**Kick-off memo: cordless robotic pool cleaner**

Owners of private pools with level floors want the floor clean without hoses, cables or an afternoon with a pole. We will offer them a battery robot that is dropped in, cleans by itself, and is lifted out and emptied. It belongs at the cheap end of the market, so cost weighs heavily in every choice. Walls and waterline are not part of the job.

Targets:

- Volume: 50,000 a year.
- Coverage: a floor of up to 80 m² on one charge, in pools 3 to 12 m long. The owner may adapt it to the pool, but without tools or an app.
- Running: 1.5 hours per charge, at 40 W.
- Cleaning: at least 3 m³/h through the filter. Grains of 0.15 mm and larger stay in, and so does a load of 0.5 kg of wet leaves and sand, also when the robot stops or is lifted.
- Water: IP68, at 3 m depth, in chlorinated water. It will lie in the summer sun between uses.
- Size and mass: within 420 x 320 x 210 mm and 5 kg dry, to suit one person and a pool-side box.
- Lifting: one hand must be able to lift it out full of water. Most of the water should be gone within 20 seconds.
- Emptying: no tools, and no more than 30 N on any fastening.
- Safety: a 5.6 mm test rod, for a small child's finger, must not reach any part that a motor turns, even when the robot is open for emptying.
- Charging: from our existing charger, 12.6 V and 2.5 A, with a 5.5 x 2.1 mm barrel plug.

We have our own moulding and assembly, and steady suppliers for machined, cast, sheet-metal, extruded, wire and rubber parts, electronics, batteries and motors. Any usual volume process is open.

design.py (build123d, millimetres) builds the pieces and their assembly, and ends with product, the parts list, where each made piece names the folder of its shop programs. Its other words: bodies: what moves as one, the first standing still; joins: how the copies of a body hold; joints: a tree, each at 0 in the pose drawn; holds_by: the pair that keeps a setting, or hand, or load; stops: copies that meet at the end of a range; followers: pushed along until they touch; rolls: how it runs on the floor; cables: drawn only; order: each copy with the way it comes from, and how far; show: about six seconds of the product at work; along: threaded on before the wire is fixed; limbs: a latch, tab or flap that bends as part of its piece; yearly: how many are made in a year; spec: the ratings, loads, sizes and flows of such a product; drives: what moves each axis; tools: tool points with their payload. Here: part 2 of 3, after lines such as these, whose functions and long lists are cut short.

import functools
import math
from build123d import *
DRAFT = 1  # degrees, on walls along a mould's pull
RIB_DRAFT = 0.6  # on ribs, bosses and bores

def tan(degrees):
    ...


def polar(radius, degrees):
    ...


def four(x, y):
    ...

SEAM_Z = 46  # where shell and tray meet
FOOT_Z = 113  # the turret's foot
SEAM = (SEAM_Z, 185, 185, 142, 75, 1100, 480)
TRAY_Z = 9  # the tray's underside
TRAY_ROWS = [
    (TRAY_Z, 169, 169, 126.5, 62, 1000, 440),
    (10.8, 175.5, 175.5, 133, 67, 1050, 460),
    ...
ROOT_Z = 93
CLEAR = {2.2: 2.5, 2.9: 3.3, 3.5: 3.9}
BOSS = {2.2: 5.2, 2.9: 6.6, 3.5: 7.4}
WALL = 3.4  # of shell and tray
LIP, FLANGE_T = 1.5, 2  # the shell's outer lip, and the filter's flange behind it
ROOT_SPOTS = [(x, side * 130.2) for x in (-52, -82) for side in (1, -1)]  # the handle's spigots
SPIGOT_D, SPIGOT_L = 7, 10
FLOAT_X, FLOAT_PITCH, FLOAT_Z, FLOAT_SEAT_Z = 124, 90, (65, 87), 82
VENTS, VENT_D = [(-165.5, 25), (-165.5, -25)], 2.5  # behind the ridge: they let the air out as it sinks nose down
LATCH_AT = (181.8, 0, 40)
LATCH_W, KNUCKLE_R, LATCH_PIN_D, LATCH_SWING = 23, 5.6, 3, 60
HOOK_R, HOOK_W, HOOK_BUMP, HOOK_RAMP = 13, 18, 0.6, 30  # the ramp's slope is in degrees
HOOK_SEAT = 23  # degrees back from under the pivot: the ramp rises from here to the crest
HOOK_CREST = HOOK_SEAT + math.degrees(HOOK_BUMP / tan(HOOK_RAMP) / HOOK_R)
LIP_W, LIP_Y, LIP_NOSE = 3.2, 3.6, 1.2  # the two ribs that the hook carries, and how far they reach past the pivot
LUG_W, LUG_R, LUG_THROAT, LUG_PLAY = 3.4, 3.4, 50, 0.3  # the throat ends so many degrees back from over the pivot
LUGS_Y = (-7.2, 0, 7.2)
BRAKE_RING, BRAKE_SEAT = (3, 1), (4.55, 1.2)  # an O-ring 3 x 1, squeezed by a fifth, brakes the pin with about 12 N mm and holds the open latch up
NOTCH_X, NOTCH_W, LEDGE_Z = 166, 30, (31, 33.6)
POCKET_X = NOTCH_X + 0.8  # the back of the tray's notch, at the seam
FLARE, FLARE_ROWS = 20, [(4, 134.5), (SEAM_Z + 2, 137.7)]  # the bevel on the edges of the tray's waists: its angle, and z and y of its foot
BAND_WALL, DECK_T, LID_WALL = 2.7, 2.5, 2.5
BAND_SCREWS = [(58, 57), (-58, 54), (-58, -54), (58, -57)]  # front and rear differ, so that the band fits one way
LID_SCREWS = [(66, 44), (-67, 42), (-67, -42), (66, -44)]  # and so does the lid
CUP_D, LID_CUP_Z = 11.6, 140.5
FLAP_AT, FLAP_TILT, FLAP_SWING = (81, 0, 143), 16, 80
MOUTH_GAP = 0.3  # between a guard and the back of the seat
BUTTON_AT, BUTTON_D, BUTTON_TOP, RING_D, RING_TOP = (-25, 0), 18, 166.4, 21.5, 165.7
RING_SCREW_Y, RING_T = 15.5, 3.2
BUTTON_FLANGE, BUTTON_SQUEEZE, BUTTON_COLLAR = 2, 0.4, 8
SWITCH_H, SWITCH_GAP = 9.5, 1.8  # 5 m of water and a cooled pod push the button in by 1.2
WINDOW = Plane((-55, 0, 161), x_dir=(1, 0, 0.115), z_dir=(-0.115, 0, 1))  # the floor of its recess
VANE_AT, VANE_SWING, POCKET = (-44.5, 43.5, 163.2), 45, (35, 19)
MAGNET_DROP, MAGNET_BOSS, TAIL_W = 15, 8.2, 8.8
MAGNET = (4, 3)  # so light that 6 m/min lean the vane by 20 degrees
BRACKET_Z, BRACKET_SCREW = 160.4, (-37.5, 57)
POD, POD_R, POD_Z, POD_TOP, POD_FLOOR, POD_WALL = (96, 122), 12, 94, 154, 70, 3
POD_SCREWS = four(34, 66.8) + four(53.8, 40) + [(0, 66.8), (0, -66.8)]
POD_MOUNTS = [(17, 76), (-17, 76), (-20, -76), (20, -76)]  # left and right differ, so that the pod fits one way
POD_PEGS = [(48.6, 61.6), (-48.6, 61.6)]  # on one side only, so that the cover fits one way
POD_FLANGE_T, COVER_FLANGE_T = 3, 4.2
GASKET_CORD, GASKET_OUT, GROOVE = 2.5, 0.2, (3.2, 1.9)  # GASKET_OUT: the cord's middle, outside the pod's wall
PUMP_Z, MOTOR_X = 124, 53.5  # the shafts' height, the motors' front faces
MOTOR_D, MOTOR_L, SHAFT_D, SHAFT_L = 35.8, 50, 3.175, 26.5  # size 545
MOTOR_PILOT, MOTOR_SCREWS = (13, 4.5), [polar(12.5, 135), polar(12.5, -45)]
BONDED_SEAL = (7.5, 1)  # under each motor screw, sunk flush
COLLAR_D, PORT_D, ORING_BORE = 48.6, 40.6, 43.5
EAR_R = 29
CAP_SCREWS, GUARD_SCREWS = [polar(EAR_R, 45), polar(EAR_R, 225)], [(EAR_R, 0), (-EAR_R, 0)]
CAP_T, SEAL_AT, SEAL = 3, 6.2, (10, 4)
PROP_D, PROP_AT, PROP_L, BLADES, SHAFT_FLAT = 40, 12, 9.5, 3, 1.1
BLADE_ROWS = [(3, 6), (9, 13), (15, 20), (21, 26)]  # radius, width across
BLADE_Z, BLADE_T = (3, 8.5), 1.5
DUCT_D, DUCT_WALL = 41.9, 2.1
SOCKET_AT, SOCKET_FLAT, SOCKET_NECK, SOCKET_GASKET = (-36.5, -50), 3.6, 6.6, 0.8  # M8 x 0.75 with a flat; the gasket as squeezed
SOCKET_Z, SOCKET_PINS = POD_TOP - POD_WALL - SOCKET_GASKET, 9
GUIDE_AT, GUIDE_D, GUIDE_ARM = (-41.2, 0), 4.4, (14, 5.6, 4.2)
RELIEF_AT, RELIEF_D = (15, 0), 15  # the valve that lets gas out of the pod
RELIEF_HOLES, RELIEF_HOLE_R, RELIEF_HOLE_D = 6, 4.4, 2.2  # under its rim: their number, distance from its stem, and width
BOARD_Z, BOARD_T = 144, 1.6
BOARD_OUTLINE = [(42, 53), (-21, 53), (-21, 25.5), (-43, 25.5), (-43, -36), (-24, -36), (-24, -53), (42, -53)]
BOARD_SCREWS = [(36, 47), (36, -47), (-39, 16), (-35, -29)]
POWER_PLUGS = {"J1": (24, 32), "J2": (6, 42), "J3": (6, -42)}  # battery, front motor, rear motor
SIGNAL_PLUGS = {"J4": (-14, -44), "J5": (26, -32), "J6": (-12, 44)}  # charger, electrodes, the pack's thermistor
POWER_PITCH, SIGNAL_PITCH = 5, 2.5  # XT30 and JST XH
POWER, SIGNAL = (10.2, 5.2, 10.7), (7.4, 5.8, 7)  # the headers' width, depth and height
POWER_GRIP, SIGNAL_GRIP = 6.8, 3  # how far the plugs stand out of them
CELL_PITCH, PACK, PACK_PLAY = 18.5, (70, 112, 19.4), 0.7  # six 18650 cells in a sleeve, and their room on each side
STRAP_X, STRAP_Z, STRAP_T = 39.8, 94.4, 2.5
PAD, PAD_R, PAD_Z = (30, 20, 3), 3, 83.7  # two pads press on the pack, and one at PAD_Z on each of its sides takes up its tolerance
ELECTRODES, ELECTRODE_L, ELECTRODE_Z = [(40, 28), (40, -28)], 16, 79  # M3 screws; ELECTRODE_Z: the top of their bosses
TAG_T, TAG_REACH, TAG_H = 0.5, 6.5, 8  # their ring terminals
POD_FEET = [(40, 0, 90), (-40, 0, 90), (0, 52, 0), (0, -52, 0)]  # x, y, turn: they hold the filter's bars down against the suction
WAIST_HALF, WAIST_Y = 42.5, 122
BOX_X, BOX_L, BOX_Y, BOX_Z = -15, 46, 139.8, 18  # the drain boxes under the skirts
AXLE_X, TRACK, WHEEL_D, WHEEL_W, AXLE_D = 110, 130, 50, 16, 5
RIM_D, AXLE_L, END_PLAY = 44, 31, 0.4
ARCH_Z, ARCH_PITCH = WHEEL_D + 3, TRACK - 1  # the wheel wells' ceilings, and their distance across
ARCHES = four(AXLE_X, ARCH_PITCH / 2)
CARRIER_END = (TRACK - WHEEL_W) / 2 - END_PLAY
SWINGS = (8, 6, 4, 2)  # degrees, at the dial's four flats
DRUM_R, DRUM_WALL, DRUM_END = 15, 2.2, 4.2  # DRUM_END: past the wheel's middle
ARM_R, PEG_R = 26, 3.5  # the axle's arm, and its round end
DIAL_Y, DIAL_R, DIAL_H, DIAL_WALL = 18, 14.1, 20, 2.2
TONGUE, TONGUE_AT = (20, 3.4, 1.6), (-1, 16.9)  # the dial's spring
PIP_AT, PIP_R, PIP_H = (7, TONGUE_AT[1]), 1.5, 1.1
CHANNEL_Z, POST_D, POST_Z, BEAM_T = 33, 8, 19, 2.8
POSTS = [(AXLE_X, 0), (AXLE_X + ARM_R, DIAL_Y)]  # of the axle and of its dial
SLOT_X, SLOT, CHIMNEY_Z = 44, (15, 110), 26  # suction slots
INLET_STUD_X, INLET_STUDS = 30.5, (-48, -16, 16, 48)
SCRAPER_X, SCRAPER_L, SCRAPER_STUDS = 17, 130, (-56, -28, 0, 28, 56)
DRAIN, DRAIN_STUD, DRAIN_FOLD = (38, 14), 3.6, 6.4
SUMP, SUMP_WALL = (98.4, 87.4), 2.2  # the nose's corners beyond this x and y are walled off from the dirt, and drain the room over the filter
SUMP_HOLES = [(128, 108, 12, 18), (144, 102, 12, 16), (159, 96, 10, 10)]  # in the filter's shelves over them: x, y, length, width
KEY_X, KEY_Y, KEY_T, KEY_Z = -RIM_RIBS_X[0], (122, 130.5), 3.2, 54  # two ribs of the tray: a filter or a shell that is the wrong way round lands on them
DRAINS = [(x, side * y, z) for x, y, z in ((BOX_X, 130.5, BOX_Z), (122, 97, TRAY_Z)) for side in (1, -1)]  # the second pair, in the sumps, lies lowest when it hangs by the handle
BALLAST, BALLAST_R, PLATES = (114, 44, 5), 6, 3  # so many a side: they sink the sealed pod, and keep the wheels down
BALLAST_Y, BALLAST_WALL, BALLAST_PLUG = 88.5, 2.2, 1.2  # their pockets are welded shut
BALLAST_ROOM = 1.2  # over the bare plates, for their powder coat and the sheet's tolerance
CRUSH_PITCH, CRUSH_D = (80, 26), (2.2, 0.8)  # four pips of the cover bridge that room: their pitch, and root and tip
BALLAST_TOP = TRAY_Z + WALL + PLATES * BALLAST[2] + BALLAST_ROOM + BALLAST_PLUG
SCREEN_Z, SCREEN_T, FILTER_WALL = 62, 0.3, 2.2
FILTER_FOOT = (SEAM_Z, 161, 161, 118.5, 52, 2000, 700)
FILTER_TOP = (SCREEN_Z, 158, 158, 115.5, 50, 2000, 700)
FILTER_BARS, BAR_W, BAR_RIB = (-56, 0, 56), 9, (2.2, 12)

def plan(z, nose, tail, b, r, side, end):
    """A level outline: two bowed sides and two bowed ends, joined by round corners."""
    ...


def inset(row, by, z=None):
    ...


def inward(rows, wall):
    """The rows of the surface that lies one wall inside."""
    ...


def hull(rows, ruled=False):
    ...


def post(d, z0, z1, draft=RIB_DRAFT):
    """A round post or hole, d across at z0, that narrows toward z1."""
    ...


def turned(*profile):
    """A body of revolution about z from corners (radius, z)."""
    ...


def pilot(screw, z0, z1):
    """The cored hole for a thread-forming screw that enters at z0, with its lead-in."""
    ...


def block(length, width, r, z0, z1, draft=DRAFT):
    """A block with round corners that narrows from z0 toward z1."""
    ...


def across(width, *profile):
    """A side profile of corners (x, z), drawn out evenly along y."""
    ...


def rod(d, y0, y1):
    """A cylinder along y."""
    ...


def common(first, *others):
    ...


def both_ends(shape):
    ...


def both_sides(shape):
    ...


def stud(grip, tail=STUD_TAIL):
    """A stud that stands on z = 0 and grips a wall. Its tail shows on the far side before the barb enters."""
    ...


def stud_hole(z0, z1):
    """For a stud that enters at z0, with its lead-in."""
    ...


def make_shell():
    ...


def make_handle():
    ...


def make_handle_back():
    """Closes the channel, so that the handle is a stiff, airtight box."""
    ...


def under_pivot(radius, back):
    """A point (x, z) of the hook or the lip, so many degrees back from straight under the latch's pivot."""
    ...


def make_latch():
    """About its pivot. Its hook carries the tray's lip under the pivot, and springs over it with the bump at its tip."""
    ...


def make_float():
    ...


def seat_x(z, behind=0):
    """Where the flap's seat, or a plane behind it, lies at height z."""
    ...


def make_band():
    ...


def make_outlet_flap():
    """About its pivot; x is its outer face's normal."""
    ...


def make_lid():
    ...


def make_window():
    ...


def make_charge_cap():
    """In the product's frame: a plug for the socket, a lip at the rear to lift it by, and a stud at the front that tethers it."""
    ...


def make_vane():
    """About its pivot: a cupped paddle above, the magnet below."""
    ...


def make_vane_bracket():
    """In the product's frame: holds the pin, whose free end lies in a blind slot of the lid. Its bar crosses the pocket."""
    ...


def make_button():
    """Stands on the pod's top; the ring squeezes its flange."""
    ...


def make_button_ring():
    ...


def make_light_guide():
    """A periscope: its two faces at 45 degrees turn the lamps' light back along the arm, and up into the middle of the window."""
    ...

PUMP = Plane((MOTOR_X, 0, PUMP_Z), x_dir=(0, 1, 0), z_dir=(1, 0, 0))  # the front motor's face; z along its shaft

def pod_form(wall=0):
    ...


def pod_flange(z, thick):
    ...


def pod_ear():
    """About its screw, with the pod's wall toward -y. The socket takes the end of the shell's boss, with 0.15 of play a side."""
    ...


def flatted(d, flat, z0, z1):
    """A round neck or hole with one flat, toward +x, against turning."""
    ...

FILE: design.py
def port(depth):
    """The bore that takes a motor cap's spigot and its O-ring."""
    return turned((0, 0), (ORING_BORE / 2 + 0.4, 0), (ORING_BORE / 2, -0.6), (ORING_BORE / 2 - 0.02, -3), (PORT_D / 2, -3), (PORT_D / 2 - 0.07, -depth), (0, -depth))


@functools.cache
def make_pod_body():
    ceiling = POD_TOP - POD_WALL
    ring_screws = [(BUTTON_AT[0], side * RING_SCREW_Y) for side in (1, -1)]
    with BuildPart() as collar:
        add(post(COLLAR_D, -7.4, 0))
        with Locations(*CAP_SCREWS, *GUARD_SCREWS):
            add(post(BOSS[2.9] + 0.1, -7.4, CAP_T))
        for angle in (0, 45):
            add(block(2 * EAR_R, 2.4, 0, -7.4, 0).rotate(Axis.Z, angle))
    with BuildPart() as holes:
        add(port(9.7))
        with Locations(*CAP_SCREWS, *GUARD_SCREWS):
            add(pilot(2.9, CAP_T, -7.6))
    with BuildPart() as pod:
        add(pod_form())
        add(pod_flange(POD_Z, POD_FLANGE_T))
        with Locations(*[Location((x, y, 0), 0 if y > 0 else 180) for x, y in POD_MOUNTS]):
            add(pod_ear())
        add(both_ends(PUMP * collar.part))
        add(pod_form(POD_WALL), mode=Mode.SUBTRACT)
        add(both_ends(PUMP * holes.part), mode=Mode.SUBTRACT)
        with Locations(*POD_SCREWS):
            add(post(BOSS[2.9], POD_Z + 1, POD_Z + 12.5))
            add(pilot(2.9, POD_Z, POD_Z + 10.5), mode=Mode.SUBTRACT)
        with Locations(*POD_MOUNTS):
            add(post(CLEAR[3.5], POD_Z, POD_Z + POD_FLANGE_T, 0), mode=Mode.SUBTRACT)
        with Locations(*POD_PEGS):
            add(post(3.3, POD_Z, POD_Z + POD_FLANGE_T, 0), mode=Mode.SUBTRACT)
        with Locations(*BOARD_SCREWS):
            add(post(BOSS[2.2], ceiling + 1, BOARD_Z + BOARD_T))
            add(post(BOSS[2.2], ceiling + 1, POD_TOP + 2))  # keeps the hole blind
            add(pilot(2.2, BOARD_Z + BOARD_T, POD_TOP + 0.2), mode=Mode.SUBTRACT)
        with Locations(*ring_screws):
            add(post(BOSS[2.2], ceiling + 1, BOARD_Z + BOARD_T))
            add(pilot(2.2, POD_TOP, BOARD_Z + BOARD_T + 1.1), mode=Mode.SUBTRACT)
        with Locations(BUTTON_AT):  # backs the button's skirt against the water, and ends its stroke
            add(post(BUTTON_D - 3.5, ceiling + 1, POD_TOP + BUTTON_COLLAR))
            add(post(10.2, POD_TOP + BUTTON_COLLAR, ceiling), mode=Mode.SUBTRACT)
        with Locations(GUIDE_AT):
            add(post(GUIDE_D + 0.1, POD_TOP, ceiling, 0), mode=Mode.SUBTRACT)
        with Locations(SOCKET_AT):
            add(flatted(8.2, SOCKET_FLAT + 0.1, ceiling, POD_TOP), mode=Mode.SUBTRACT)
        with Locations(RELIEF_AT):
            add(stud_hole(POD_TOP, ceiling), mode=Mode.SUBTRACT)
            with PolarLocations(RELIEF_HOLE_R, RELIEF_HOLES):
                add(post(RELIEF_HOLE_D, POD_TOP, ceiling, 0), mode=Mode.SUBTRACT)
    return pod.part


def gasket_line(more, z0, z1):
    return block(POD[0] + 2 * (GASKET_OUT + more), POD[1] + 2 * (GASKET_OUT + more), POD_R + GASKET_OUT + more, z0, z1, 0)


def tub(wall):
    with BuildPart() as body:
        add(block(POD[0] - 2 * wall, POD[1] - 2 * wall, POD_R - wall, POD_Z, POD_FLOOR + wall))
        fillet(body.faces().sort_by(Axis.Z)[0].edges(), 3.6 - wall)
    return body.part


def cradle_rib(length):
    """It runs from x = 0 out to the wall; its top slopes down to the battery, and leads it in."""
    floor = POD_FLOOR + POD_WALL
    with BuildPart() as rib:
        add(across(3, (0, floor - 1), (length, floor - 1), (length, floor + 14), (1.6, floor + 14), (0.15, floor + 10)))
        add(block(40, 1.8, 0, floor - 1, floor + 14, RIB_DRAFT), mode=Mode.INTERSECT)
    return rib.part


@functools.cache
def make_pod_cover():
    floor = POD_FLOOR + POD_WALL
    with BuildPart() as groove:
        add(gasket_line(GROOVE[0] / 2, POD_Z, POD_Z - GROOVE[1]))
        add(gasket_line(-GROOVE[0] / 2, POD_Z, POD_Z - GROOVE[1]), mode=Mode.SUBTRACT)
    with BuildPart() as cover:
        add(tub(0))
        add(pod_flange(POD_Z, -COVER_FLANGE_T))
        add(tub(POD_WALL), mode=Mode.SUBTRACT)
        add(groove.part, mode=Mode.SUBTRACT)
        with Locations(*POD_SCREWS):
            add(post(CLEAR[2.9], POD_Z, POD_Z - COVER_FLANGE_T), mode=Mode.SUBTRACT)
        with Locations(*POD_PEGS):
            add(turned((0, POD_Z - 1), (1.5, POD_Z - 1), (1.5, POD_Z + 2), (1, POD_Z + 2.7), (0, POD_Z + 2.7)))
        with GridLocations(2 * STRAP_X, 1, 2, 1):
            add(post(BOSS[2.9], floor - 1, STRAP_Z))
            add(pilot(2.9, STRAP_Z, floor + 1), mode=Mode.SUBTRACT)
        with Locations(*[Location((x, y, 0), 0 if x > 0 else 180) for at in (42, 14) for x, y in four(PACK[0] / 2 + PACK_PLAY, at)]):
            add(cradle_rib(10.5))
        with Locations(*[Location((x, y, 0), math.copysign(90, y)) for x, y in four(20, PACK[1] / 2 + PACK_PLAY)]):
            add(cradle_rib(2.8))
        with Locations(*[Location((x, y, 0), turn) for x, y, turn in POD_FEET]):
            add(block(2.4, 8, 0, POD_FLOOR + 1, SCREEN_Z + 0.5).rotate(Axis.Z, 90))
        add(post(4.6, POD_FLOOR + 1, SCREEN_Z + 0.5, DRAFT))  # the middle foot, through which it is moulded
        with Locations(*ELECTRODES):
            add(post(7, floor - 1, ELECTRODE_Z))
            add(post(3.3, POD_FLOOR, ELECTRODE_Z), mode=Mode.SUBTRACT)
    return cover.part


def make_pod_gasket():
    length, width, r = POD[0] + 2 * GASKET_OUT, POD[1] + 2 * GASKET_OUT, POD_R + GASKET_OUT
    with BuildSketch() as line:
        RectangleRounded(length, width, r)
    with BuildPart() as gasket:
        with BuildSketch(Plane.XZ):
            with Locations((length / 2, 0)):
                Circle(GASKET_CORD / 2)
        sweep(path=line.wire())
    return gasket.part


def make_motor_cap():
    """The motor's face lies on z = 0."""
    pilot_d, pilot_l = MOTOR_PILOT
    mouth = SEAL_AT + SEAL[1] + 0.5
    with BuildPart() as cap:
        with BuildSketch():
            Circle(EAR_R - 3.6)
            Rectangle(2 * EAR_R, 7.6, rotation=45, mode=Mode.INTERSECT)
            Circle(COLLAR_D / 2)
        extrude(amount=CAP_T)
        with BuildSketch(Plane.XY.offset(CAP_T)):  # the ears lie on the pod's bosses, beside the guard
            SlotCenterToCenter(2 * EAR_R, 7.6, rotation=45)
            Circle(DUCT_D / 2 + DUCT_WALL + 0.25, mode=Mode.SUBTRACT)
        extrude(amount=CAP_T)
        add(turned((MOTOR_D / 2 + 0.15, 0), (20.15, 0), (20.1, -5.4), (19.6, -6), (MOTOR_D / 2 + 0.25, -6)))  # spigot for an O-ring 40 x 2
        add(turned((18.8, CAP_T), (DUCT_D / 2 - 0.12, CAP_T), (DUCT_D / 2 - 0.15, CAP_T + 1.1), (DUCT_D / 2 - 0.55, CAP_T + 1.5), (18.9, CAP_T + 1.5)))  # centres the guard
        add(turned((0, CAP_T), (8.4, CAP_T), (8.3, SEAL_AT), (7.5, SEAL_AT + 1.1), (7.4, mouth), (0, mouth)))
        bore = SEAL[0] / 2 - 0.12
        add(turned((0, 0), (pilot_d / 2 + 0.4, 0), (pilot_d / 2 + 0.05, 0.4), (pilot_d / 2 + 0.05, pilot_l + 0.2), (2.5, pilot_l + 0.2), (2.5, SEAL_AT), (bore, SEAL_AT), (bore, mouth - 0.5), (bore + 0.4, mouth), (0, mouth)), mode=Mode.SUBTRACT)
        with Locations(*MOTOR_SCREWS):
            Hole(1.7)
            add(post(BONDED_SEAL[0] + 0.3, CAP_T, CAP_T - BONDED_SEAL[1], 0), mode=Mode.SUBTRACT)
        with Locations(*CAP_SCREWS):
            Hole(CLEAR[2.9] / 2)
    return cap.part


def blade(above, below, more=0):
    """Lies along +x. Left-handed, from about 20 a turn at the hub to 28 at the tip: turning forward about +z, it drives the water toward +z."""
    low, high = BLADE_Z
    with BuildPart() as body:
        for r, width in BLADE_ROWS:
            half, over = width / 2 + more, more * (high - low) / width
            with BuildSketch(Plane.YZ.offset(r)):
                Polygon((-half, high + over - below), (half, low - over - below), (half, low - over + above), (-half, high + over + above), align=None)
        loft()
    return body.part


@functools.cache
def make_propeller():
    with BuildPart() as propeller:
        with PolarLocations(0, BLADES):
            add(blade(BLADE_T / 2, BLADE_T / 2))
        Cylinder(PROP_D / 2, 30, mode=Mode.INTERSECT)
        for z in (0, PROP_L):
            add(post(9.3, sum(BLADE_Z) / 2, z, DRAFT))
        with BuildSketch():
            Circle(SHAFT_D / 2 + 0.02)
            with Locations((SHAFT_FLAT + 0.02, 0)):
                Rectangle(4, 6, align=(Align.MIN, Align.CENTER), mode=Mode.SUBTRACT)
        extrude(amount=PROP_L, mode=Mode.SUBTRACT)
    return propeller.part


def guard_side(wall=0):
    """The guard seen from the side: its mouth lies just behind the flap's seat, and a ramp leads up to it."""
    mouth = [(seat_x(z, 2.5 + MOUTH_GAP) + wall, z) for z in (116.5, 150)]
    ramp = [(x - 1.1 * wall, z) for x, z in ((76.5, 98), (mouth[0][0] - wall + 3.4, 124.5))]
    return common(across(80, (40, 95), (mouth[0][0] + 6.2, 95), mouth[1], (40, 150)), across(80, (40, 98), ramp[0], ramp[1], (ramp[1][0], 150), (40, 150)))


def guard_bore(more=0):
    return common(PUMP * post(DUCT_D, CAP_T - more, 36, 0.55), guard_side(DUCT_WALL))


@functools.cache
def make_guard():
    """In the product's frame: a slotted intake, the shroud of the propeller, and the way up to the outlet."""
    with BuildPart() as ears:
        with BuildSketch(Plane.XY.offset(CAP_T)):
            SlotCenterToCenter(2 * EAR_R, 7.6)
            with Locations(*GUARD_SCREWS):
                Circle(CLEAR[2.9] / 2, mode=Mode.SUBTRACT)
        extrude(amount=3)
    with BuildPart() as guard:
        add(PUMP * post(DUCT_D + 2 * DUCT_WALL, CAP_T, 36, 0))
        add(guard_side(), mode=Mode.INTERSECT)
        add(PUMP * ears.part)
        add(guard_bore(), mode=Mode.SUBTRACT)
        for y, width in ((0, 9.6), (10.3, 8), (-10.3, 8), (18.2, 5), (-18.2, 5)):
            with Locations(*[(MOTOR_X + z, y) for z in (7.6, 12.7)]):
                for way in (1, -1):
                    add(block(4, width, 0, PUMP_Z + 24 * way, PUMP_Z + (3 if width < 7 else 12) * way, RIB_DRAFT), mode=Mode.SUBTRACT)
    return guard.part


def make_battery_strap():
    with BuildPart() as clamp:
        add(block(2 * STRAP_X + 8, 24, 4, 0, STRAP_T))
        with GridLocations(1, 21.6, 1, 2):
            add(block(2 * STRAP_X, 1.8, 0, 1, STRAP_T + 4))
        with GridLocations(2 * STRAP_X, 1, 2, 1):
            Hole(CLEAR[2.9] / 2)
    return clamp.part


def make_battery_pad():
    with BuildPart() as pad:
        with BuildSketch():
            RectangleRounded(*PAD[:2], PAD_R)
        extrude(amount=PAD[2])
    return pad.part


def pins(plugs, pitch):
    return [(x + side * pitch / 2, y) for x, y in plugs.values() for side in (-1, 1)]


def make_control_board():
    with BuildPart() as board:
        with BuildSketch() as outline:
            Polygon(*BOARD_OUTLINE, align=None)
            fillet(outline.vertices(), 3)
            for spots, d in ((BOARD_SCREWS, 2.5), (pins(POWER_PLUGS, POWER_PITCH), 1.8), (pins(SIGNAL_PLUGS, SIGNAL_PITCH), 1)):
                with Locations(*spots):
                    Circle(d / 2, mode=Mode.SUBTRACT)
        extrude(amount=BOARD_T)
    return board.part


def headed_pin(d, length, head, high):
    """Corners (radius, z) of a pin whose head stands on z = 0."""
    return [(0, -length), (d / 2 - 0.4, -length), (d / 2, 0.6 - length), (d / 2, -0.2), (d / 2 + 0.2, 0), (head / 2, 0), (head / 2, high - 0.4), (head / 2 - 0.4, high), (0, high)]


AXLE_PROFILE = headed_pin(AXLE_D, AXLE_L, 8.5, 1.8)


# ================================================================ tray, filter and running gear
def wheel_well(wall):
    top = ARCH_Z + wall
    with BuildPart() as well:
        with BuildSketch(Plane.XZ) as side:
            Polygon((-38.5 - wall, 4), (38.5 + wall, 4), (37 + wall, top), (-37 - wall, top), align=None)
            fillet(side.vertices().sort_by(Axis.Y)[-2:], 26 + wall)
        extrude(amount=30, both=True)
        add(block(100, 29 + 2 * wall, 0, 4, top + 1), mode=Mode.INTERSECT)
    return well.part


def well_roofs(wall):
    """The wheel wells, grown by `wall`, where they rise over the seam. Their roofs keep the suction on the slots, and the dirt in."""
    with BuildPart() as roofs:
        with Locations(*ARCHES):
            add(wheel_well(wall))
        split(bisect_by=Plane.XY.offset(SEAM_Z))
    return roofs.part


def waist_flare(wall):
    """Bevels both edges of the left waist."""
    half, reach = WAIST_HALF - 2, 18
    with BuildPart() as flare:
        for z, y in FLARE_ROWS:
            foot = y - wall / math.cos(math.radians(FLARE))
            with BuildSketch(Plane.XY.offset(z)):
                Polygon((-half, foot), (half, foot), (half + reach, foot + reach * tan(FLARE)), (-half - reach, foot + reach * tan(FLARE)), align=None)
        loft(ruled=True)
    return flare.part


def tray_dents(wall):
    """All that is pushed into the tray from outside and below, grown by `wall`."""
    more = 2 * wall
    with BuildPart() as front:
        with GridLocations(1, ARCH_PITCH, 1, 2):
            add(wheel_well(wall))
        add(block(32 + more, TRACK, 0, 4, CHANNEL_Z + wall))
        with Locations((ARM_R + 1.6, DIAL_Y - 2.5)):
            add(block(50 + more, 50 + more, 4 + wall, 4, CHANNEL_Z + wall))  # round the arm and the dial
    with BuildPart() as dents:
        with Locations((AXLE_X, 0)):
            add(front.part)
        with Locations((0, WAIST_Y + 19.5)):
            add(block(2 * WAIST_HALF + more, 40 + more, 4 + wall, 4, SEAM_Z + 2))
        add(waist_flare(wall))
        with Locations((NOTCH_X + 20, 0)):
            add(block(40 + more, NOTCH_W + more, 3 + wall, 4, SEAM_Z + 2 if wall else LEDGE_Z[0]))
        with Locations((LATCH_AT[0] + LIP_NOSE + 9.4, 0)):
            add(block(20, NOTCH_W - 0.04, 0, 4, LEDGE_Z[1]))  # the ledge ends behind the latch
        with Locations((SLOT_X, 0)):
            add(block(SLOT[0] + more, SLOT[1] + more, 2 + wall, 4, CHIMNEY_Z - WALL + wall))
        with Locations((INLET_STUD_X, 0)):
            add(block(7 + more, SLOT[1] + more, 2 + wall, 4, CHIMNEY_Z - WALL + wall))
    return both_ends(dents.part)


def latch_pocket():
    """Over the ledge, for the latch's knuckle."""
    with BuildPart() as pocket:
        with Locations((POCKET_X + 20, 0)):
            add(block(40, NOTCH_W - 0.6, 3, SEAM_Z + 1, LEDGE_Z[1]))
    return pocket.part


def latch_lip():
    """Two ribs that hang from the ledge; their underside is round about the latch's pivot."""
    x, _, z = LATCH_AT
    r, top = HOOK_R - 0.02, LEDGE_Z[1] - z
    corner, ramp = under_pivot(r, HOOK_SEAT - 0.1), under_pivot(r - 1.5 * HOOK_BUMP, HOOK_SEAT + 1.5 * (HOOK_CREST - HOOK_SEAT) - 0.1)
    with BuildPart() as rib:
        with BuildSketch(Plane.XZ):
            with BuildLine():
                ThreePointArc(corner, under_pivot(r, 12), under_pivot(r, 0))
                Polyline(under_pivot(r, 0), (LIP_NOSE - 0.5, 0.7 - r), (LIP_NOSE - 0.4, top), (ramp[0] - 0.1, top), ramp, corner)
            make_face()
        extrude(amount=LIP_W, both=True)
        add(block(40, LIP_W, 0, top, -HOOK_R - 1), mode=Mode.INTERSECT)
    with BuildPart() as lip:
        with Locations((x, LIP_Y, z), (x, -LIP_Y, z)):
            add(rib.part)
    return lip.part


def drain_box(wall):
    """The left one. It hangs in the waist, and drains the room over the filter."""
    inner = WAIST_Y - 1.5 if not wall else WAIST_Y + 0.6 - 2.5 + wall
    with BuildPart() as box:
        with BuildSketch(Plane.XY.offset(SEAM_Z)) as outline:
            with Locations((BOX_X, inner)):
                Rectangle(BOX_L - 2 * wall, BOX_Y - wall - inner, align=(Align.CENTER, Align.MIN))
            fillet(outline.vertices().group_by(Axis.Y)[-1].sort_by(Axis.X)[0], 9 - wall)
        extrude(amount=BOX_Z + (WALL * wall / 2.5) - SEAM_Z, taper=RIB_DRAFT)
    return box.part


@functools.cache
def tray_room(wall):
    rows = inward(TRAY_ROWS, wall)[:5]
    rows[0] = inset(TRAY_ROWS[0], 0.1 * wall, TRAY_Z + wall)
    with BuildPart() as room:
        add(hull(rows))
        add(hull([rows[-1], inset(SEAM, wall, SEAM_Z + 0.5)], ruled=True))
        add(tray_dents(wall), mode=Mode.SUBTRACT)
    return room.part


def drain_holes():
    with BuildPart() as holes:
        with GridLocations(23, 5, 2, 2):
            add(block(9, 3.2, 1, 0, WALL, 0))
        with GridLocations(2 * DRAIN_STUD, 1, 2, 1):
            add(stud_hole(0, WALL))
    return holes.part

def sump_walls():
    """Of the left sump, with the key that stands in it."""
    x, y = (at - SUMP_WALL / 2 for at in SUMP)
    key = Pos(KEY_X, KEY_Y[0] + 14.6) * block(KEY_T + 0.8, 30, 0, TRAY_Z + 1, KEY_Z, 0.55)
    with BuildPart() as walls:
        with Locations((x + 40, y)):
            add(block(80 + SUMP_WALL + 0.7, SUMP_WALL + 0.7, 0, TRAY_Z + 1, SEAM_Z, 0.55))
        with Locations((x, y + 30)):
            add(block(SUMP_WALL + 0.7, 60 + SUMP_WALL + 0.7, 0, TRAY_Z + 1, SEAM_Z, 0.55))
        add(common(key, block(400, 400, 0, 0, SEAM_Z, 0)))
        add(tray_room(WALL / 2), mode=Mode.INTERSECT)
        add(common(key, block(400, 2 * KEY_Y[1], 0, SEAM_Z - 1, KEY_Z)))
    return walls.part


def ballast_pocket():
    length, width, _ = BALLAST
    floor, outside = TRAY_Z + WALL, 1.6 + 2 * BALLAST_WALL + 0.6
    with BuildPart() as pocket:
        add(block(length + outside, width + outside, BALLAST_R + outside / 2, floor - 1, BALLAST_TOP))
        add(block(length + 1.6, width + 1.6, BALLAST_R + 0.8, BALLAST_TOP, floor), mode=Mode.SUBTRACT)
    return pocket.part


@functools.cache
def make_tray():
    floor, axle_z = TRAY_Z + WALL, WHEEL_D / 2
    with BuildPart() as fittings:  # at the front end, and on the left side
        add(latch_lip())
        with Locations(*POSTS):
            add(turned((0, CHANNEL_Z + 1), (POST_D / 2, CHANNEL_Z + 1), (POST_D / 2 - 0.13, POST_Z + 0.5), (POST_D / 2 - 0.6, POST_Z), (0, POST_Z)))
        with Locations((AXLE_X + ARM_R, -PEG_R - 3.94)):
            add(block(3, 8, 0, CHANNEL_Z + 1, axle_z - 3, RIB_DRAFT))  # the arm's fixed stop
        with Locations((0, BALLAST_Y)):
            add(ballast_pocket())
    with BuildPart() as holes:
        with Locations(*POSTS):
            add(pilot(3.5, POST_Z, CHANNEL_Z + 0.5))
        with Locations(POSTS[1]):
            with PolarLocations(0, len(SWINGS)):
                with Locations(PIP_AT):
                    add(turned((0, CHANNEL_Z), (PIP_R + 0.06, CHANNEL_Z), (0.46, CHANNEL_Z + PIP_H + 0.1), (0, CHANNEL_Z + PIP_H + 0.1)))
        with Locations((SLOT_X, 0)):
            add(block(SLOT[0] - 0.8, SLOT[1] - 0.8, 1.6, CHIMNEY_Z - WALL, CHIMNEY_Z))
        with Locations(*[(INLET_STUD_X, y) for y in INLET_STUDS]):
            add(stud_hole(CHIMNEY_Z, CHIMNEY_Z - WALL))
        with Locations(*[(SCRAPER_X, y) for y in SCRAPER_STUDS]):
            add(stud_hole(TRAY_Z, floor))
    with BuildPart() as tray:
        add(hull(TRAY_ROWS))
        add(well_roofs(WALL))
        add(tray_dents(0), mode=Mode.SUBTRACT)
        add(both_ends(latch_pocket()), mode=Mode.SUBTRACT)
        add(both_sides(drain_box(0)))
        add(tray_room(WALL), mode=Mode.SUBTRACT)
        add(both_sides(drain_box(2.5)), mode=Mode.SUBTRACT)
        add(both_ends(fittings.part))
        add(both_sides(sump_walls()))
        add(both_ends(holes.part), mode=Mode.SUBTRACT)
        with Locations(*DRAINS):
            add(drain_holes(), mode=Mode.SUBTRACT)
        with Locations(*ARCHES):
            add(post(VENT_D, ARCH_Z + WALL, ARCH_Z, 0), mode=Mode.SUBTRACT)  # let the air out of wells and channels as it sinks
    return tray.part


def make_ballast_plate():
    with BuildPart() as plate:
        with BuildSketch():
            RectangleRounded(*BALLAST[:2], BALLAST_R)
        extrude(amount=BALLAST[2])
    return plate.part


def make_ballast_cover():
    """Its rim lies on z = 0, and is welded to the pocket's wall all round; its plug centres it, with 0.1 of play a side."""
    length, width, _ = BALLAST
    outside = 1.6 + 2 * BALLAST_WALL
    (root, tip), low = CRUSH_D, 0.1 - BALLAST_PLUG - BALLAST_ROOM
    with BuildPart() as cover:
        add(block(length + outside, width + outside, BALLAST_R + outside / 2, 0, BALLAST_WALL))
        add(block(length + 1.4, width + 1.4, BALLAST_R + 0.7, 0, -BALLAST_PLUG, 15))
        with GridLocations(*CRUSH_PITCH, 2, 2):  # they melt down onto the coated plates under the horn, and keep them from rattling
            add(turned((0, -BALLAST_PLUG), (root / 2, -BALLAST_PLUG), (tip / 2, low), (0, low)))
    return cover.part


def make_inlet_flap():
    """Lies on a chimney, with its studs along x = 0; the suction lifts it about the groove."""
    with BuildPart() as flap:
        with BuildSketch():
            with Locations((9.5, 0)):
                RectangleRounded(28, SLOT[1] + 6, 3)
        extrude(amount=1.6)
        add(across(130, (3.4, 1.7), (4.1, 0.8), (4.9, 0.8), (5.6, 1.7)), mode=Mode.SUBTRACT)
        with Locations(*[Location((0, y, 0), (180, 0, 0)) for y in INLET_STUDS]):
            add(stud(WALL))
    return flap.part


def make_drain_flap():
    """Hangs under its slots: suction shuts both wings, and the water's weight opens them about the grooves."""
    with BuildPart() as flap:
        with BuildSketch():
            RectangleRounded(*DRAIN, 4)
        extrude(amount=-1.2)
        with GridLocations(2 * DRAIN_FOLD, 1, 2, 1):
            add(across(20, (-1.3, -1.3), (1.3, -1.3), (0.6, -0.6), (-0.6, -0.6)), mode=Mode.SUBTRACT)
        with GridLocations(2 * DRAIN_STUD, 1, 2, 1):
            add(stud(WALL))
    return flap.part


def make_scraper():
    """Its lip is so thin that it folds over on an uneven floor, with 0.3 N of drag."""
    low = 0.3 - TRAY_Z
    half = [(4.5, 0), (4.5, -1.6), (0.9, -1.8), (0.36, -2.4), (0.24, low)]
    with BuildPart() as scraper:
        add(across(SCRAPER_L, *half, *[(-x, z) for x, z in half[::-1]]))
        with Locations(*[(0, y) for y in SCRAPER_STUDS]):
            add(stud(WALL))
    return scraper.part


def drum_room():
    """Inside the drum, along y."""
    return post(2 * (DRUM_R - DRUM_WALL), TRACK / 2 + DRUM_END, CARRIER_END).rotate(Axis.X, -90)


def axle_bore():
    """Along y. The pin is pressed down to its floor, which leaves the wheel its end play."""
    r, floor = AXLE_D / 2 - 0.04, (TRACK + WHEEL_W) / 2 + END_PLAY - AXLE_L
    return turned((0, floor), (r, floor), (r, CARRIER_END - 0.6), (r + 0.5, CARRIER_END), (0, CARRIER_END)).rotate(Axis.X, -90)


def post_bore(top, bottom):
    """For one of the tray's posts, with 0.11 of play a side."""
    return turned((0, top), (POST_D / 2 + 0.5, top), (POST_D / 2 + 0.11, top - 0.4), (POST_D / 2 - 0.02, bottom), (0, bottom))


def make_wheel_carrier():
    """About its pivot, at the axles' height. The end of its arm swings between the fixed stop and the dial."""
    up, down, end = CHANNEL_Z - WHEEL_D / 2 - 0.02, POST_Z + 0.2 - WHEEL_D / 2, CARRIER_END
    hub, back = POST_D / 2 + 2.7, end - DRUM_WALL
    with BuildPart() as carrier:
        with BuildSketch():
            Polygon((9, 0), (5, end - 12), (-5, end - 12), (-9, 0), (-5, 12 - end), (5, 12 - end), align=None)
            Polygon((0, -5.5), (ARM_R, -2.4), (ARM_R, 2.4), (0, 5.5), align=None)
            with Locations((ARM_R, 0)):
                Circle(PEG_R)
        extrude(amount=BEAM_T / 2, both=True)
        add(turned((0, down), (hub - 0.08, down), (hub, 0), (hub - 0.1, up - 1), (hub - 1.2, up), (0, up)))  # bears on a narrow land
        for z in (up - 1.2, down):
            add(block(2.6, 2 * end - 20, 0, 0, z))
        add(both_sides(rod(10.4, end - 17, end)))
        add(turned((0, back - 1), (DRUM_R + 0.15, back), (DRUM_R, TRACK / 2 + DRUM_END), (0, TRACK / 2 + DRUM_END)).rotate(Axis.X, -90))
        add(drum_room(), mode=Mode.SUBTRACT)
        add(post_bore(up, down), mode=Mode.SUBTRACT)
        add(both_sides(axle_bore()), mode=Mode.SUBTRACT)
    return carrier.part


def dial_cam(less, z0, z1):
    """Four flats, each as far from the axis as lets the arm swing by its angle."""
    south, west, north, east = (DIAL_Y - PEG_R + 0.03 - polar(ARM_R, swing)[1] - less for swing in SWINGS)
    with BuildPart() as cam:
        with Locations(((east - west) / 2, (north - south) / 2)):
            add(block(east + west, north + south, 0, z0, z1, RIB_DRAFT))
        add(post(2 * (DIAL_R - less), z0, z1, DRAFT), mode=Mode.INTERSECT)
    return cam.part


def make_path_dial():
    """Hangs under z = 0. The pip on its tongue clicks into the tray at each quarter turn; one to four nicks mark the flats."""
    top, disc, low = -0.02, -2, POST_Z + 0.2 - CHANNEL_Z
    length, width, thick = TONGUE
    with BuildPart() as dial:
        add(dial_cam(0, disc, -DIAL_H))
        add(dial_cam(DIAL_WALL, -DIAL_H, disc), mode=Mode.SUBTRACT)
        add(post(POST_D + 4.2, disc, low))
        with BuildSketch(Plane.XY.offset(top)):
            Circle(DIAL_R + 0.1)
            with Locations((TONGUE_AT[0] - length / 2 + 1.6, TONGUE_AT[1] - 4.5)):
                Rectangle(3.2, 9)
        extrude(amount=disc - top, taper=DRAFT)
        with BuildSketch(Plane.XY.offset(top)):
            with Locations(TONGUE_AT):
                RectangleRounded(length, width, 1.2)
        extrude(amount=-thick)
        with Locations(PIP_AT):
            add(turned((0, top), (PIP_R, top), (0.5, PIP_H), (0, PIP_H)))
        add(post_bore(top, low), mode=Mode.SUBTRACT)
        for k in range(len(SWINGS)):
            with Locations(Rot(0, 0, -90 * k)):
                with Locations((0, -DIAL_R + 2.5)):
                    with GridLocations(2.4, 1, len(SWINGS) - k, 1):
                        add(block(1.2, 8, 0, -DIAL_H, 0.7 - DIAL_H, 10), mode=Mode.SUBTRACT)
    return dial.part


def rim_half():
    """Corners (radius, z) of a wheel's rim, from its web to the key that the tyre covers."""
    half, r = WHEEL_W / 2, RIM_D / 2
    return [(r - 2.4, 1.2), (r - 2.2, half), (r - 0.1, half), (r, 1.2), (r + 1, 1.1), (r + 1.05, 0)]


def make_wheel_hub():
    half, bore = WHEEL_W / 2, AXLE_D / 2 + 0.15
    side = [(bore, 0), (bore + 0.08, half - 0.4), (bore + 0.5, half), (5, half), (5.15, 1.2), *rim_half()]
    with BuildPart() as hub:
        add(turned(*side, *[(a, -z) for a, z in side[-2:0:-1]]))
        with PolarLocations(12.4, 6):
            for way in (1, -1):
                add(block(16.6, 1.6, 0, 0, way * (half - 1.5)))
    return hub.part


def make_drum_hub():
    """Runs on the carrier's drum, with 0.15 of play a side; the pin only keeps it on. Grit washes out through its three windows."""
    half, bore, floor, hole = WHEEL_W / 2, DRUM_R + 0.15, DRUM_END + END_PLAY, AXLE_D / 2 + 0.5
    rim = rim_half()
    outside = [(hole, floor), (hole + 0.05, half), (5, half), (5.6, floor + 2.2), (bore + 1.9, floor + 2.2), (bore + 2.1, 1.2)]
    inside = [(bore + 2.2, -1.2), (bore + 2.1, -half), (bore + 0.6, -half), (bore + 0.13, 0.5 - half), (bore, floor)]
    with BuildPart() as hub:
        add(turned(*outside, *rim, *[(a, -z) for a, z in rim[-2::-1]], *inside))
        with PolarLocations(10.5, 3):
            add(post(6, floor, half, 0), mode=Mode.SUBTRACT)
    return hub.part


def make_tyre():
    half, r = WHEEL_W / 2, WHEEL_D / 2
    with BuildPart() as tyre:
        add(turned((RIM_D / 2 - 0.5, -half), (r - 1, -half), (r - 0.05, 1.2 - half), (r, 0), (r - 0.05, half - 1.2), (r - 1, half), (RIM_D / 2 - 0.5, half)))
        with PolarLocations(r + 0.2, 20, start_angle=9):
            for way in (1, -1):
                add(block(2.4, 2.6, 0, way * (half + 0.1), way * 1.5), mode=Mode.SUBTRACT)  # tread
        add(make_wheel_hub(), mode=Mode.SUBTRACT)
    return tyre.part


def make_axle_pin():
    with BuildPart() as pin:
        add(turned(*AXLE_PROFILE))
    return pin.part


def screen_outline(less, z):
    """The top of the filter's frame, drawn in by `less`."""
    x, y = (at - 1 - less for at in SUMP)
    with BuildSketch(Plane.XY.offset(z)) as outline:
        add(plan(*inset(FILTER_TOP, less, 0)))
        with Locations((x + 50, y + 30), (x + 50, -y - 30)):
            RectangleRounded(100, 60, 3 + less, mode=Mode.SUBTRACT)
    return outline.sketch


def make_filter_screen():
    with BuildPart() as screen:
        extrude(screen_outline(2.5, 0), amount=SCREEN_T)
    return screen.part


def filter_room(wall):
    """The frame's raised part, or with `wall` the room under it. Its front corners stay low, as shelves that roof the sumps."""
    top = inset(FILTER_TOP, wall - 0.4, SCREEN_Z - 1.1 * wall) if wall else FILTER_TOP
    x, y = (at - 1 for at in SUMP)
    with BuildPart() as body:
        add(hull([inset(FILTER_FOOT, wall, SEAM_Z), top], ruled=True))
        with Locations((x + 50, y + 30), (x + 50, -y - 30)):
            add(block(100 + 2 * wall, 60 + 2 * wall, 3 + wall, SCREEN_Z + 2, SEAM_Z - 1, 3), mode=Mode.SUBTRACT)
    return body.part


@functools.cache
def make_filter_frame():
    under = SCREEN_Z - 1.1 * FILTER_WALL
    thick, deep = BAR_RIB
    with BuildPart() as panes:
        extrude(screen_outline(9, under), amount=4)
        Box(400, BAR_W, 200, mode=Mode.SUBTRACT)
        with Locations(*[(x, 0) for x in FILTER_BARS]):
            Box(BAR_W, 300, 200, mode=Mode.SUBTRACT)
    with BuildPart() as bars:
        add(block(400, thick, 0, under + 1, under - deep, RIB_DRAFT))
        with Locations(*[(x, 0) for x in FILTER_BARS]):
            add(block(thick, 300, 0, under + 1, under - deep, RIB_DRAFT))
        add(filter_room(1), mode=Mode.INTERSECT)
    with BuildPart() as frame:
        extrude(plan(*inset(SEAM, LIP + 0.3)), amount=FLANGE_T)
        add(filter_room(0))
        add(filter_room(FILTER_WALL), mode=Mode.SUBTRACT)
        with Locations((0, WAIST_Y - WALL - 1), (0, WALL + 1 - WAIST_Y)):
            add(block(60, 1.8, 0, SEAM_Z + 0.5, SEAM_Z - 4, 2))  # tabs that place it in the tray
        with Locations((NOTCH_X - WALL - 0.5, 0), (WALL + 0.5 - NOTCH_X, 0)):
            add(block(1.6, 20, 0, SEAM_Z + 0.5, SEAM_Z - 4, 2))
        add(panes.part, mode=Mode.SUBTRACT)
        add(bars.part)
        with Locations((0, 0, SCREEN_Z - SCREEN_T)):
            add(make_filter_screen(), mode=Mode.SUBTRACT)
        with Locations((POCKET_X + 19.8, 0), (-POCKET_X - 19.8, 0)):
            add(block(40, NOTCH_W - 0.6, 2, SEAM_Z, SEAM_Z + FLANGE_T, 0), mode=Mode.SUBTRACT)  # lugs and latches pass freely
        for side in (1, -1):
            for x, y, length, width in [*SUMP_HOLES, *[(BOX_X + dx, 129.5, 9, 11) for dx in (-14, 0, 12)], (KEY_X, sum(KEY_Y) / 2, KEY_T + 2, KEY_Y[1] - KEY_Y[0] + 2)]:
                with Locations((x, side * y)):
                    add(block(length, width, 1.5, SEAM_Z, SEAM_Z + FLANGE_T, 0), mode=Mode.SUBTRACT)  # into the sumps and the drain boxes, and for the keys
    return frame.part


# ================================================================ bought parts
def tapping_screw(d, length):
    head, high = 1.9 * d, 0.83 * d
    with BuildPart() as screw:
        add(turned((0, -length), (0.1 * d, -length), (d / 2, 0.8 * d - length), (d / 2, 0), (head / 2, 0), (head / 2, 0.55 * high), (0.33 * head, high), (0, high)))
        with PolarLocations(0, 2, angular_range=180):
            add(block(d, 0.22 * d, 0, high, 0.35 * high, 4), mode=Mode.SUBTRACT)
    return screw.part


def machine_screw(length):
    with BuildPart() as screw:
        add(turned((0, -length), (1.15, -length), (1.5, 0.4 - length), (1.5, 0), (2.8, 0), (2.8, 1.1), (1.6, 2.4), (0, 2.4)))
        with PolarLocations(0, 2, angular_range=180):
            add(block(2.8, 0.6, 0, 2.4, 0.9, 4), mode=Mode.SUBTRACT)
    return screw.part


def washer(bore, outside, thick):
    with BuildPart() as ring:
        with BuildSketch():
            Circle(outside / 2)
            Circle(bore / 2, mode=Mode.SUBTRACT)
        extrude(amount=thick)
    return ring.part


def dowel(d, length):
    return turned((0, 0), (0.4 * d, 0), (d / 2, 0.2), (d / 2, length - 0.2), (0.4 * d, length), (0, length))


def nut(flats, bore, high):
    with BuildPart() as body:
        with BuildSketch():
            RegularPolygon(flats / 2, 6, major_radius=False)
        extrude(amount=high)
        Hole(bore / 2)
    return body.part


def make_lock_nut():
    with BuildPart() as body:
        add(nut(5.5, 3, 2.4))
        add(turned((1.5, 2.4), (2.6, 2.4), (2.2, 4), (1.5, 4)))
    return body.part


def o_ring(bore, cord):
    with BuildPart() as ring:
        Torus((bore + cord) / 2, cord / 2)
    return ring.part


def make_ring_terminal():
    """For M3; its crimp barrel is bent up."""
    with BuildPart() as tag:
        with BuildSketch():
            Circle(3)
            Rectangle(2.4, TAG_REACH, align=(Align.CENTER, Align.MIN))
            Circle(1.6, mode=Mode.SUBTRACT)
        extrude(amount=TAG_T)
        with Locations((0, TAG_REACH)):
            add(post(2.6, 0, TAG_H, 0))
    return tag.part


def make_shaft_seal():
    """Lip seal 3.175 x 10 x 4, with grease between its two lips; its open side faces the water at +z, which presses it onto its seat."""
    r, (outside, width) = SHAFT_D / 2, SEAL
    return turned((outside / 2 - 0.3, 0), (outside / 2, 0.4), (outside / 2, width), (4, width), (4, 1.2), (2.7, 1.2), (3.1, 3), (2.4, 3.7), (r - 0.02, 2.8), (2.1, 1.2), (r - 0.02, 0.4), (2.1, 0))


def make_motor():
    pilot_d, pilot_l = MOTOR_PILOT
    with BuildPart() as motor:
        add(post(MOTOR_D, 0, 7 - MOTOR_L, 0))
        fillet(motor.faces().sort_by(Axis.Z)[-1].edges(), 0.9)
        add(post(MOTOR_D - 1, 7 - MOTOR_L, -MOTOR_L, 0))  # brush cap
        add(post(pilot_d, pilot_l, -MOTOR_L - 3, 0))  # bearing bosses
        add(post(SHAFT_D + 0.04, pilot_l, -MOTOR_L, 0), mode=Mode.SUBTRACT)
        with Locations(*MOTOR_SCREWS):
            add(post(3, 0, -3.5, 0), mode=Mode.SUBTRACT)
            add(block(2.8, 0.5, 0, -MOTOR_L, -MOTOR_L - 5, 0))  # terminals
    return motor.part


def make_motor_shaft():
    with BuildPart() as shaft:
        add(turned((0, 1 - MOTOR_L), (SHAFT_D / 2, 1 - MOTOR_L), (SHAFT_D / 2, PROP_AT + PROP_L - 0.3), (1.5, PROP_AT + PROP_L - 0.3), (1.5, SHAFT_L - 0.3), (1.2, SHAFT_L), (0, SHAFT_L)))
        with Locations((SHAFT_FLAT, 0, PROP_AT)):
            Box(2, 4, SHAFT_L, align=(Align.MIN, Align.CENTER, Align.MIN), mode=Mode.SUBTRACT)
    return shaft.part


def make_battery():
    length, _, high = PACK
    with BuildPart() as pack:
        with BuildSketch(Plane.YZ):
            with Locations((0, high / 2)):
                with GridLocations(CELL_PITCH, 1, 6, 1):
                    Circle(high / 2)
                Rectangle(5 * CELL_PITCH, high - 4)
        extrude(amount=length / 2, both=True)
        with Locations((length / 2, 0, high / 2)):
            Box(4, 22, 14, align=(Align.MAX, Align.CENTER, Align.CENTER))  # protection board
    return pack.part


def make_relief_valve():
    """An umbrella that lies on z = 0: gas lifts its rim, and water presses it shut."""
    r = RELIEF_D / 2
    with BuildPart() as valve:
        add(turned((0, 0), (r, 0), (r, 0.8), (3, 1.8), (0, 1.8)))
        with Locations(Location((0, 0, 0), (180, 0, 0))):
            add(stud(POD_WALL, 0))  # so short that it is pushed in, and stays clear of the board
    return valve.part


def make_desiccant():
    with BuildPart() as sachet:
        add(block(44, 18, 2, 0, 5, 0))
        fillet(sachet.faces().sort_by(Axis.Z)[-1].edges(), 1.5)
    return sachet.part


def make_charge_socket():
    """For a barrel plug 5.5 x 2.1. It goes in from inside, with its leads on; its flange bears on z = 0."""
    with BuildPart() as socket:
        add(turned((0, -5), (4, -5), (4, -2), (5.3, -2), (5.3, 0), (0, 0)))
        add(flatted(8, SOCKET_FLAT, 0, SOCKET_NECK))
        add(turned((0, SOCKET_NECK), (2.9, SOCKET_NECK), (2.9, -3), (1, -3), (1, SOCKET_NECK - 1.5), (0, SOCKET_NECK - 1)), mode=Mode.SUBTRACT)
        with GridLocations(4, 1, 2, 1):
            add(block(0.5, 2, 0, -5, -SOCKET_PINS, 0))
    return socket.part


def keyed(less, z0, z1):
    """The section of an XT30, whose two cut corners mark the minus pole."""
    with BuildPart() as body:
        with BuildSketch(Plane.XY.offset(z0)) as section:
            Rectangle(POWER[0] - 2 * less, POWER[1] - 2 * less)
            chamfer(section.vertices().group_by(Axis.X)[-1], 1.4 - 0.6 * less)
        extrude(amount=z1 - z0)
    return body.part


def make_power_header():
    """It hangs under the board."""
    high = POWER[2]
    with BuildPart() as header:
        add(keyed(0, 0, -high))
        add(keyed(0.6, -4.5, -high), mode=Mode.SUBTRACT)
        with GridLocations(POWER_PITCH, 1, 2, 1):
            add(post(1.6, BOARD_T + 1, 0, 0))
            add(post(2, -4.5, 1 - high, 0))
    return header.part


def make_power_plug():
    """Its sockets grip the header's split pins."""
    high = POWER[2]
    with BuildPart() as plug:
        add(keyed(0.7, -4.8, -high))
        add(keyed(0, -high, -high - POWER_GRIP))
        with GridLocations(POWER_PITCH, 1, 2, 1):
            add(post(1.96, -4.8, -high, 0), mode=Mode.SUBTRACT)
    return plug.part


def make_signal_header():
    """A shrouded two-pin header that hangs under the board, with a keyway for its plug and a window for the plug's catch."""
    width, depth, high = SIGNAL
    with BuildPart() as header:
        add(block(width, depth, 0, 0, -high, 0))
        add(block(width - 1.4, depth - 1.4, 0, -2, -high, 0), mode=Mode.SUBTRACT)
        with Locations((0, depth / 2 - 0.5)):
            add(block(2.2, 2, 0, -2, -high, 0), mode=Mode.SUBTRACT)
        with Locations((0, 0.5 - depth / 2)):
            add(block(2.8, 2, 0, 1.2 - high, 3 - high, 0), mode=Mode.SUBTRACT)
        with GridLocations(SIGNAL_PITCH, 1, 2, 1):
            add(post(0.8, BOARD_T + 1, 1 - high, 0))
    return header.part


def make_signal_plug():
    width, depth, high = SIGNAL
    with BuildPart() as plug:
        add(block(width - 1.45, depth - 1.45, 0, -2, -high - SIGNAL_GRIP, 0))
        with Locations((0, depth / 2 - 0.6)):
            add(block(2, 1.4, 0, -3, -high - SIGNAL_GRIP, 0))
        with BuildSketch(Plane.YZ):
            Polygon((1 - depth / 2, 1.22 - high), (1 - depth / 2, 2.9 - high), (0.7 - depth / 2, 2.9 - high), (0.3 - depth / 2, 1.6 - high), (0.3 - depth / 2, 1.22 - high), align=None)
        extrude(amount=1.2, both=True)
        with GridLocations(SIGNAL_PITCH, 1, 2, 1):
            add(post(0.8, -2, 0.5 - high, 0), mode=Mode.SUBTRACT)
    return plug.part


def make_push_switch():
    with BuildPart() as switch:
        add(block(6, 6, 0, 0, 3.5, 0))
        add(post(3.7, 3.5, 2.2, 0), mode=Mode.SUBTRACT)
        with GridLocations(1, 4.5, 1, 2):
            add(block(9, 0.7, 0, 0, 0.3, 0))
    return switch.part


def make_switch_plunger():
    with BuildPart() as plunger:
        add(post(3.5, 2.7, SWITCH_H, 0))
        chamfer(plunger.faces().sort_by(Axis.Z)[-1].edges(), 0.15)
    return plunger.part


# ================================================================ assembly
ENDS = [Location(), Rot(0, 0, 180)]
PUMPS = [end * PUMP.location for end in ENDS]
AXLES = [end * Pos(*POSTS[0], WHEEL_D / 2) for end in ENDS]
WHEELS = [axle * Pos(0, side * TRACK / 2, 0) * Rot(-90 * side, 0, 0) for axle in AXLES for side in (1, -1)]
UP = Rot(180, 0, 0)  # a screw that goes in from below
FLOATS = four(FLOAT_X, FLOAT_PITCH / 2)
WASHER_T = 1
PADS = [Pos(PAD[0] / 2 + 1, 0, STRAP_Z - PAD[2]), Pos(0, POD[1] / 2 - POD_WALL - (POD_Z - PAD_Z) * tan(DRAFT), PAD_Z) * Rot(90 - DRAFT, 0, 0)]
TAGS = [Location((x, y, ELECTRODE_Z), 0 if y > 0 else 180) for x, y in ELECTRODES]

if __name__ == "__main__":
    flap, latch, foam, cap, guard, propeller = make_outlet_flap(), make_latch(), make_float(), make_motor_cap(), make_guard(), make_propeller()
    motor, shaft, seal, cap_ring, lock_nut, motor_screw = make_motor(), make_motor_shaft(), make_shaft_seal(), o_ring(40, 2), make_lock_nut(), machine_screw(6)
    carrier, dial, hub, drum_hub, tyre, axle_pin = make_wheel_carrier(), make_path_dial(), make_wheel_hub(), make_drum_hub(), make_tyre(), make_axle_pin()
    electrode, tag, brake_ring, pad = machine_screw(ELECTRODE_L), make_ring_terminal(), o_ring(*BRAKE_RING), make_battery_pad()
    plate, cover, inlet, drain, scraper = make_ballast_plate(), make_ballast_cover(), make_inlet_flap(), make_drain_flap(), make_scraper()
    small, medium, large = tapping_screw(2.2, 9.5), tapping_screw(2.9, 13), tapping_screw(3.5, 13)
    wide_washer, sealing_washer, latch_pin = washer(4.3, 12, WASHER_T), washer(3.1, *BONDED_SEAL), dowel(LATCH_PIN_D, LATCH_W - 1)
    power_header, power_plug, signal_header, signal_plug = make_power_header(), make_power_plug(), make_signal_header(), make_signal_plug()
    assembly = Compound(children=[
        Location() * make_shell(),  # Shell-1
        Location() * make_handle(),  # Handle-1
        Location() * make_handle_back(),  # Handle back-1
        *[Pos(x, y, ROOT_Z - SPIGOT_L - 2.7) * UP * large for x, y in ROOT_SPOTS],  # Handle screw
        *[end * Pos(LATCH_AT) * latch for end in ENDS],  # Latch
        *[end * Pos(LATCH_AT) * Rot(90, 0, 0) * Pos(0, 0, 0.5 - LATCH_W / 2) * latch_pin for end in ENDS],  # Latch pin
        *[end * Pos(LATCH_AT) * Pos(0, LUGS_Y[0] - LUG_W / 2 + BRAKE_SEAT[1] - BRAKE_RING[1] / 2, 0) * Rot(90, 0, 0) * brake_ring for end in ENDS],  # Latch ring
        *[end * Pos(FLOAT_X, 0, FLOAT_Z[0]) * foam for end in ENDS],  # Float
        *[Pos(x, y, FLOAT_SEAT_Z - WASHER_T) * wide_washer for x, y in FLOATS],  # Float washer
        *[Pos(x, y, FLOAT_SEAT_Z - WASHER_T) * UP * large for x, y in FLOATS],  # Float screw
        Location() * make_band(),  # Turret band-1
        *[Pos(x, y, FOOT_Z + DECK_T) * medium for x, y in BAND_SCREWS],  # Band screw
        *[end * Pos(FLAP_AT) * Rot(0, -FLAP_TILT, 0) * flap for end in ENDS],  # Outlet flap
        Location() * make_lid(),  # Lid-1
        *[Pos(x, y, LID_CUP_Z - DECK_T) * UP * medium for x, y in LID_SCREWS],  # Lid screw
        WINDOW.location * make_window(),  # Window-1
        Location() * make_charge_cap(),  # Charge cap-1
        Pos(VANE_AT) * make_vane(),  # Vane-1
        Pos(VANE_AT) * Pos(0, 0.6 - POCKET[1] / 2, -MAGNET_DROP) * Rot(-90, 0, 0) * dowel(*MAGNET),  # Vane magnet-1
        Pos(VANE_AT) * Pos(0, -12.1, 0) * Rot(-90, 0, 0) * dowel(2, 28),  # Vane pin-1
        Location() * make_vane_bracket(),  # Vane bracket-1
        Pos(*BRACKET_SCREW, VANE_AT[2] - 0.4) * small,  # Bracket screw-1
        Location() * make_pod_body(),  # Pod body-1
        *[Pos(x, y, POD_Z) * UP * large for x, y in POD_MOUNTS],  # Mount screw
        Location() * make_pod_cover(),  # Pod cover-1
        Pos(0, 0, POD_Z - GROOVE[1] / 2) * make_pod_gasket(),  # Pod gasket-1
        *[Pos(x, y, POD_Z - COVER_FLANGE_T) * UP * medium for x, y in POD_SCREWS],  # Pod screw
        Pos(*BUTTON_AT, POD_TOP) * make_button(),  # Button-1
        Pos(*BUTTON_AT, POD_TOP) * make_button_ring(),  # Button ring-1
        *[Pos(BUTTON_AT[0], side * RING_SCREW_Y, POD_TOP + RING_T) * small for side in (1, -1)],  # Ring screw
        Pos(*GUIDE_AT, POD_TOP) * make_light_guide(),  # Light guide-1
        Pos(*RELIEF_AT, POD_TOP) * make_relief_valve(),  # Relief valve-1
        Pos(*SOCKET_AT, SOCKET_Z) * make_charge_socket(),  # Charge socket-1
        Pos(*SOCKET_AT, SOCKET_Z - 0.1) * washer(8, 10.8, 1),  # Socket gasket-1
        Pos(*SOCKET_AT, POD_TOP) * nut(10, 8, 2),  # Socket nut-1
        Pos(0, 0, BOARD_Z) * make_control_board(),  # Control board-1
        *[Pos(x, y, BOARD_Z) * UP * small for x, y in BOARD_SCREWS],  # Board screw
        Pos(*BUTTON_AT, BOARD_Z + BOARD_T) * make_push_switch(),  # Push switch-1
        Pos(*BUTTON_AT, BOARD_Z + BOARD_T) * make_switch_plunger(),  # Switch plunger-1
        *[Pos(x, y, BOARD_Z) * power_header for x, y in POWER_PLUGS.values()],  # Power header
        *[Pos(x, y, BOARD_Z) * power_plug for x, y in POWER_PLUGS.values()],  # Power plug

        *[Pos(x, y, BOARD_Z) * signal_header for x, y in SIGNAL_PLUGS.values()],  # Signal header
        *[Pos(x, y, BOARD_Z) * signal_plug for x, y in SIGNAL_PLUGS.values()],  # Signal plug
        Pos(0, 0, POD_FLOOR + POD_WALL) * make_battery(),  # Battery-1
        *[end * place * pad for place in PADS for end in ENDS],  # Battery pad
        Pos(0, 0, STRAP_Z) * make_battery_strap(),  # Battery strap-1
        *[end * Pos(STRAP_X, 0, STRAP_Z + STRAP_T) * medium for end in ENDS],  # Strap screw
        Pos(0, 0, STRAP_Z + STRAP_T) * make_desiccant(),  # Desiccant-1
        *[Pos(x, y, POD_FLOOR - BONDED_SEAL[1]) * UP * electrode for x, y in ELECTRODES],  # Electrode
        *[Pos(x, y, POD_FLOOR - BONDED_SEAL[1]) * sealing_washer for x, y in ELECTRODES],  # Electrode seal
        *[place * tag for place in TAGS],  # Ring terminal
        *[place * Pos(0, 0, TAG_T) * lock_nut for place in TAGS],  # Electrode nut
        *[pump * motor for pump in PUMPS],  # Motor
        *[pump * shaft for pump in PUMPS],  # Motor shaft
        *[pump * cap for pump in PUMPS],  # Motor cap
        *[pump * Pos(0, 0, -1.5) * cap_ring for pump in PUMPS],  # Cap ring
        *[pump * Pos(0, 0, SEAL_AT) * seal for pump in PUMPS],  # Shaft seal
        *[pump * Pos(x, y, CAP_T - BONDED_SEAL[1]) * sealing_washer for pump in PUMPS for x, y in MOTOR_SCREWS],  # Sealing washer
        *[pump * Pos(x, y, CAP_T) * motor_screw for pump in PUMPS for x, y in MOTOR_SCREWS],  # Motor screw
        *[pump * Pos(x, y, 2 * CAP_T) * medium for pump in PUMPS for x, y in CAP_SCREWS],  # Cap screw
        *[pump * Pos(0, 0, PROP_AT) * propeller for pump in PUMPS],  # Propeller
        *[pump * Pos(0, 0, PROP_AT + PROP_L) * lock_nut for pump in PUMPS],  # Propeller nut
        *[end * guard for end in ENDS],  # Guard
        *[pump * Pos(x, y, CAP_T + 3) * medium for pump in PUMPS for x, y in GUARD_SCREWS],  # Guard screw
        Location() * make_filter_frame(),  # Filter frame-1
        Pos(0, 0, SCREEN_Z - SCREEN_T) * make_filter_screen(),  # Filter screen-1
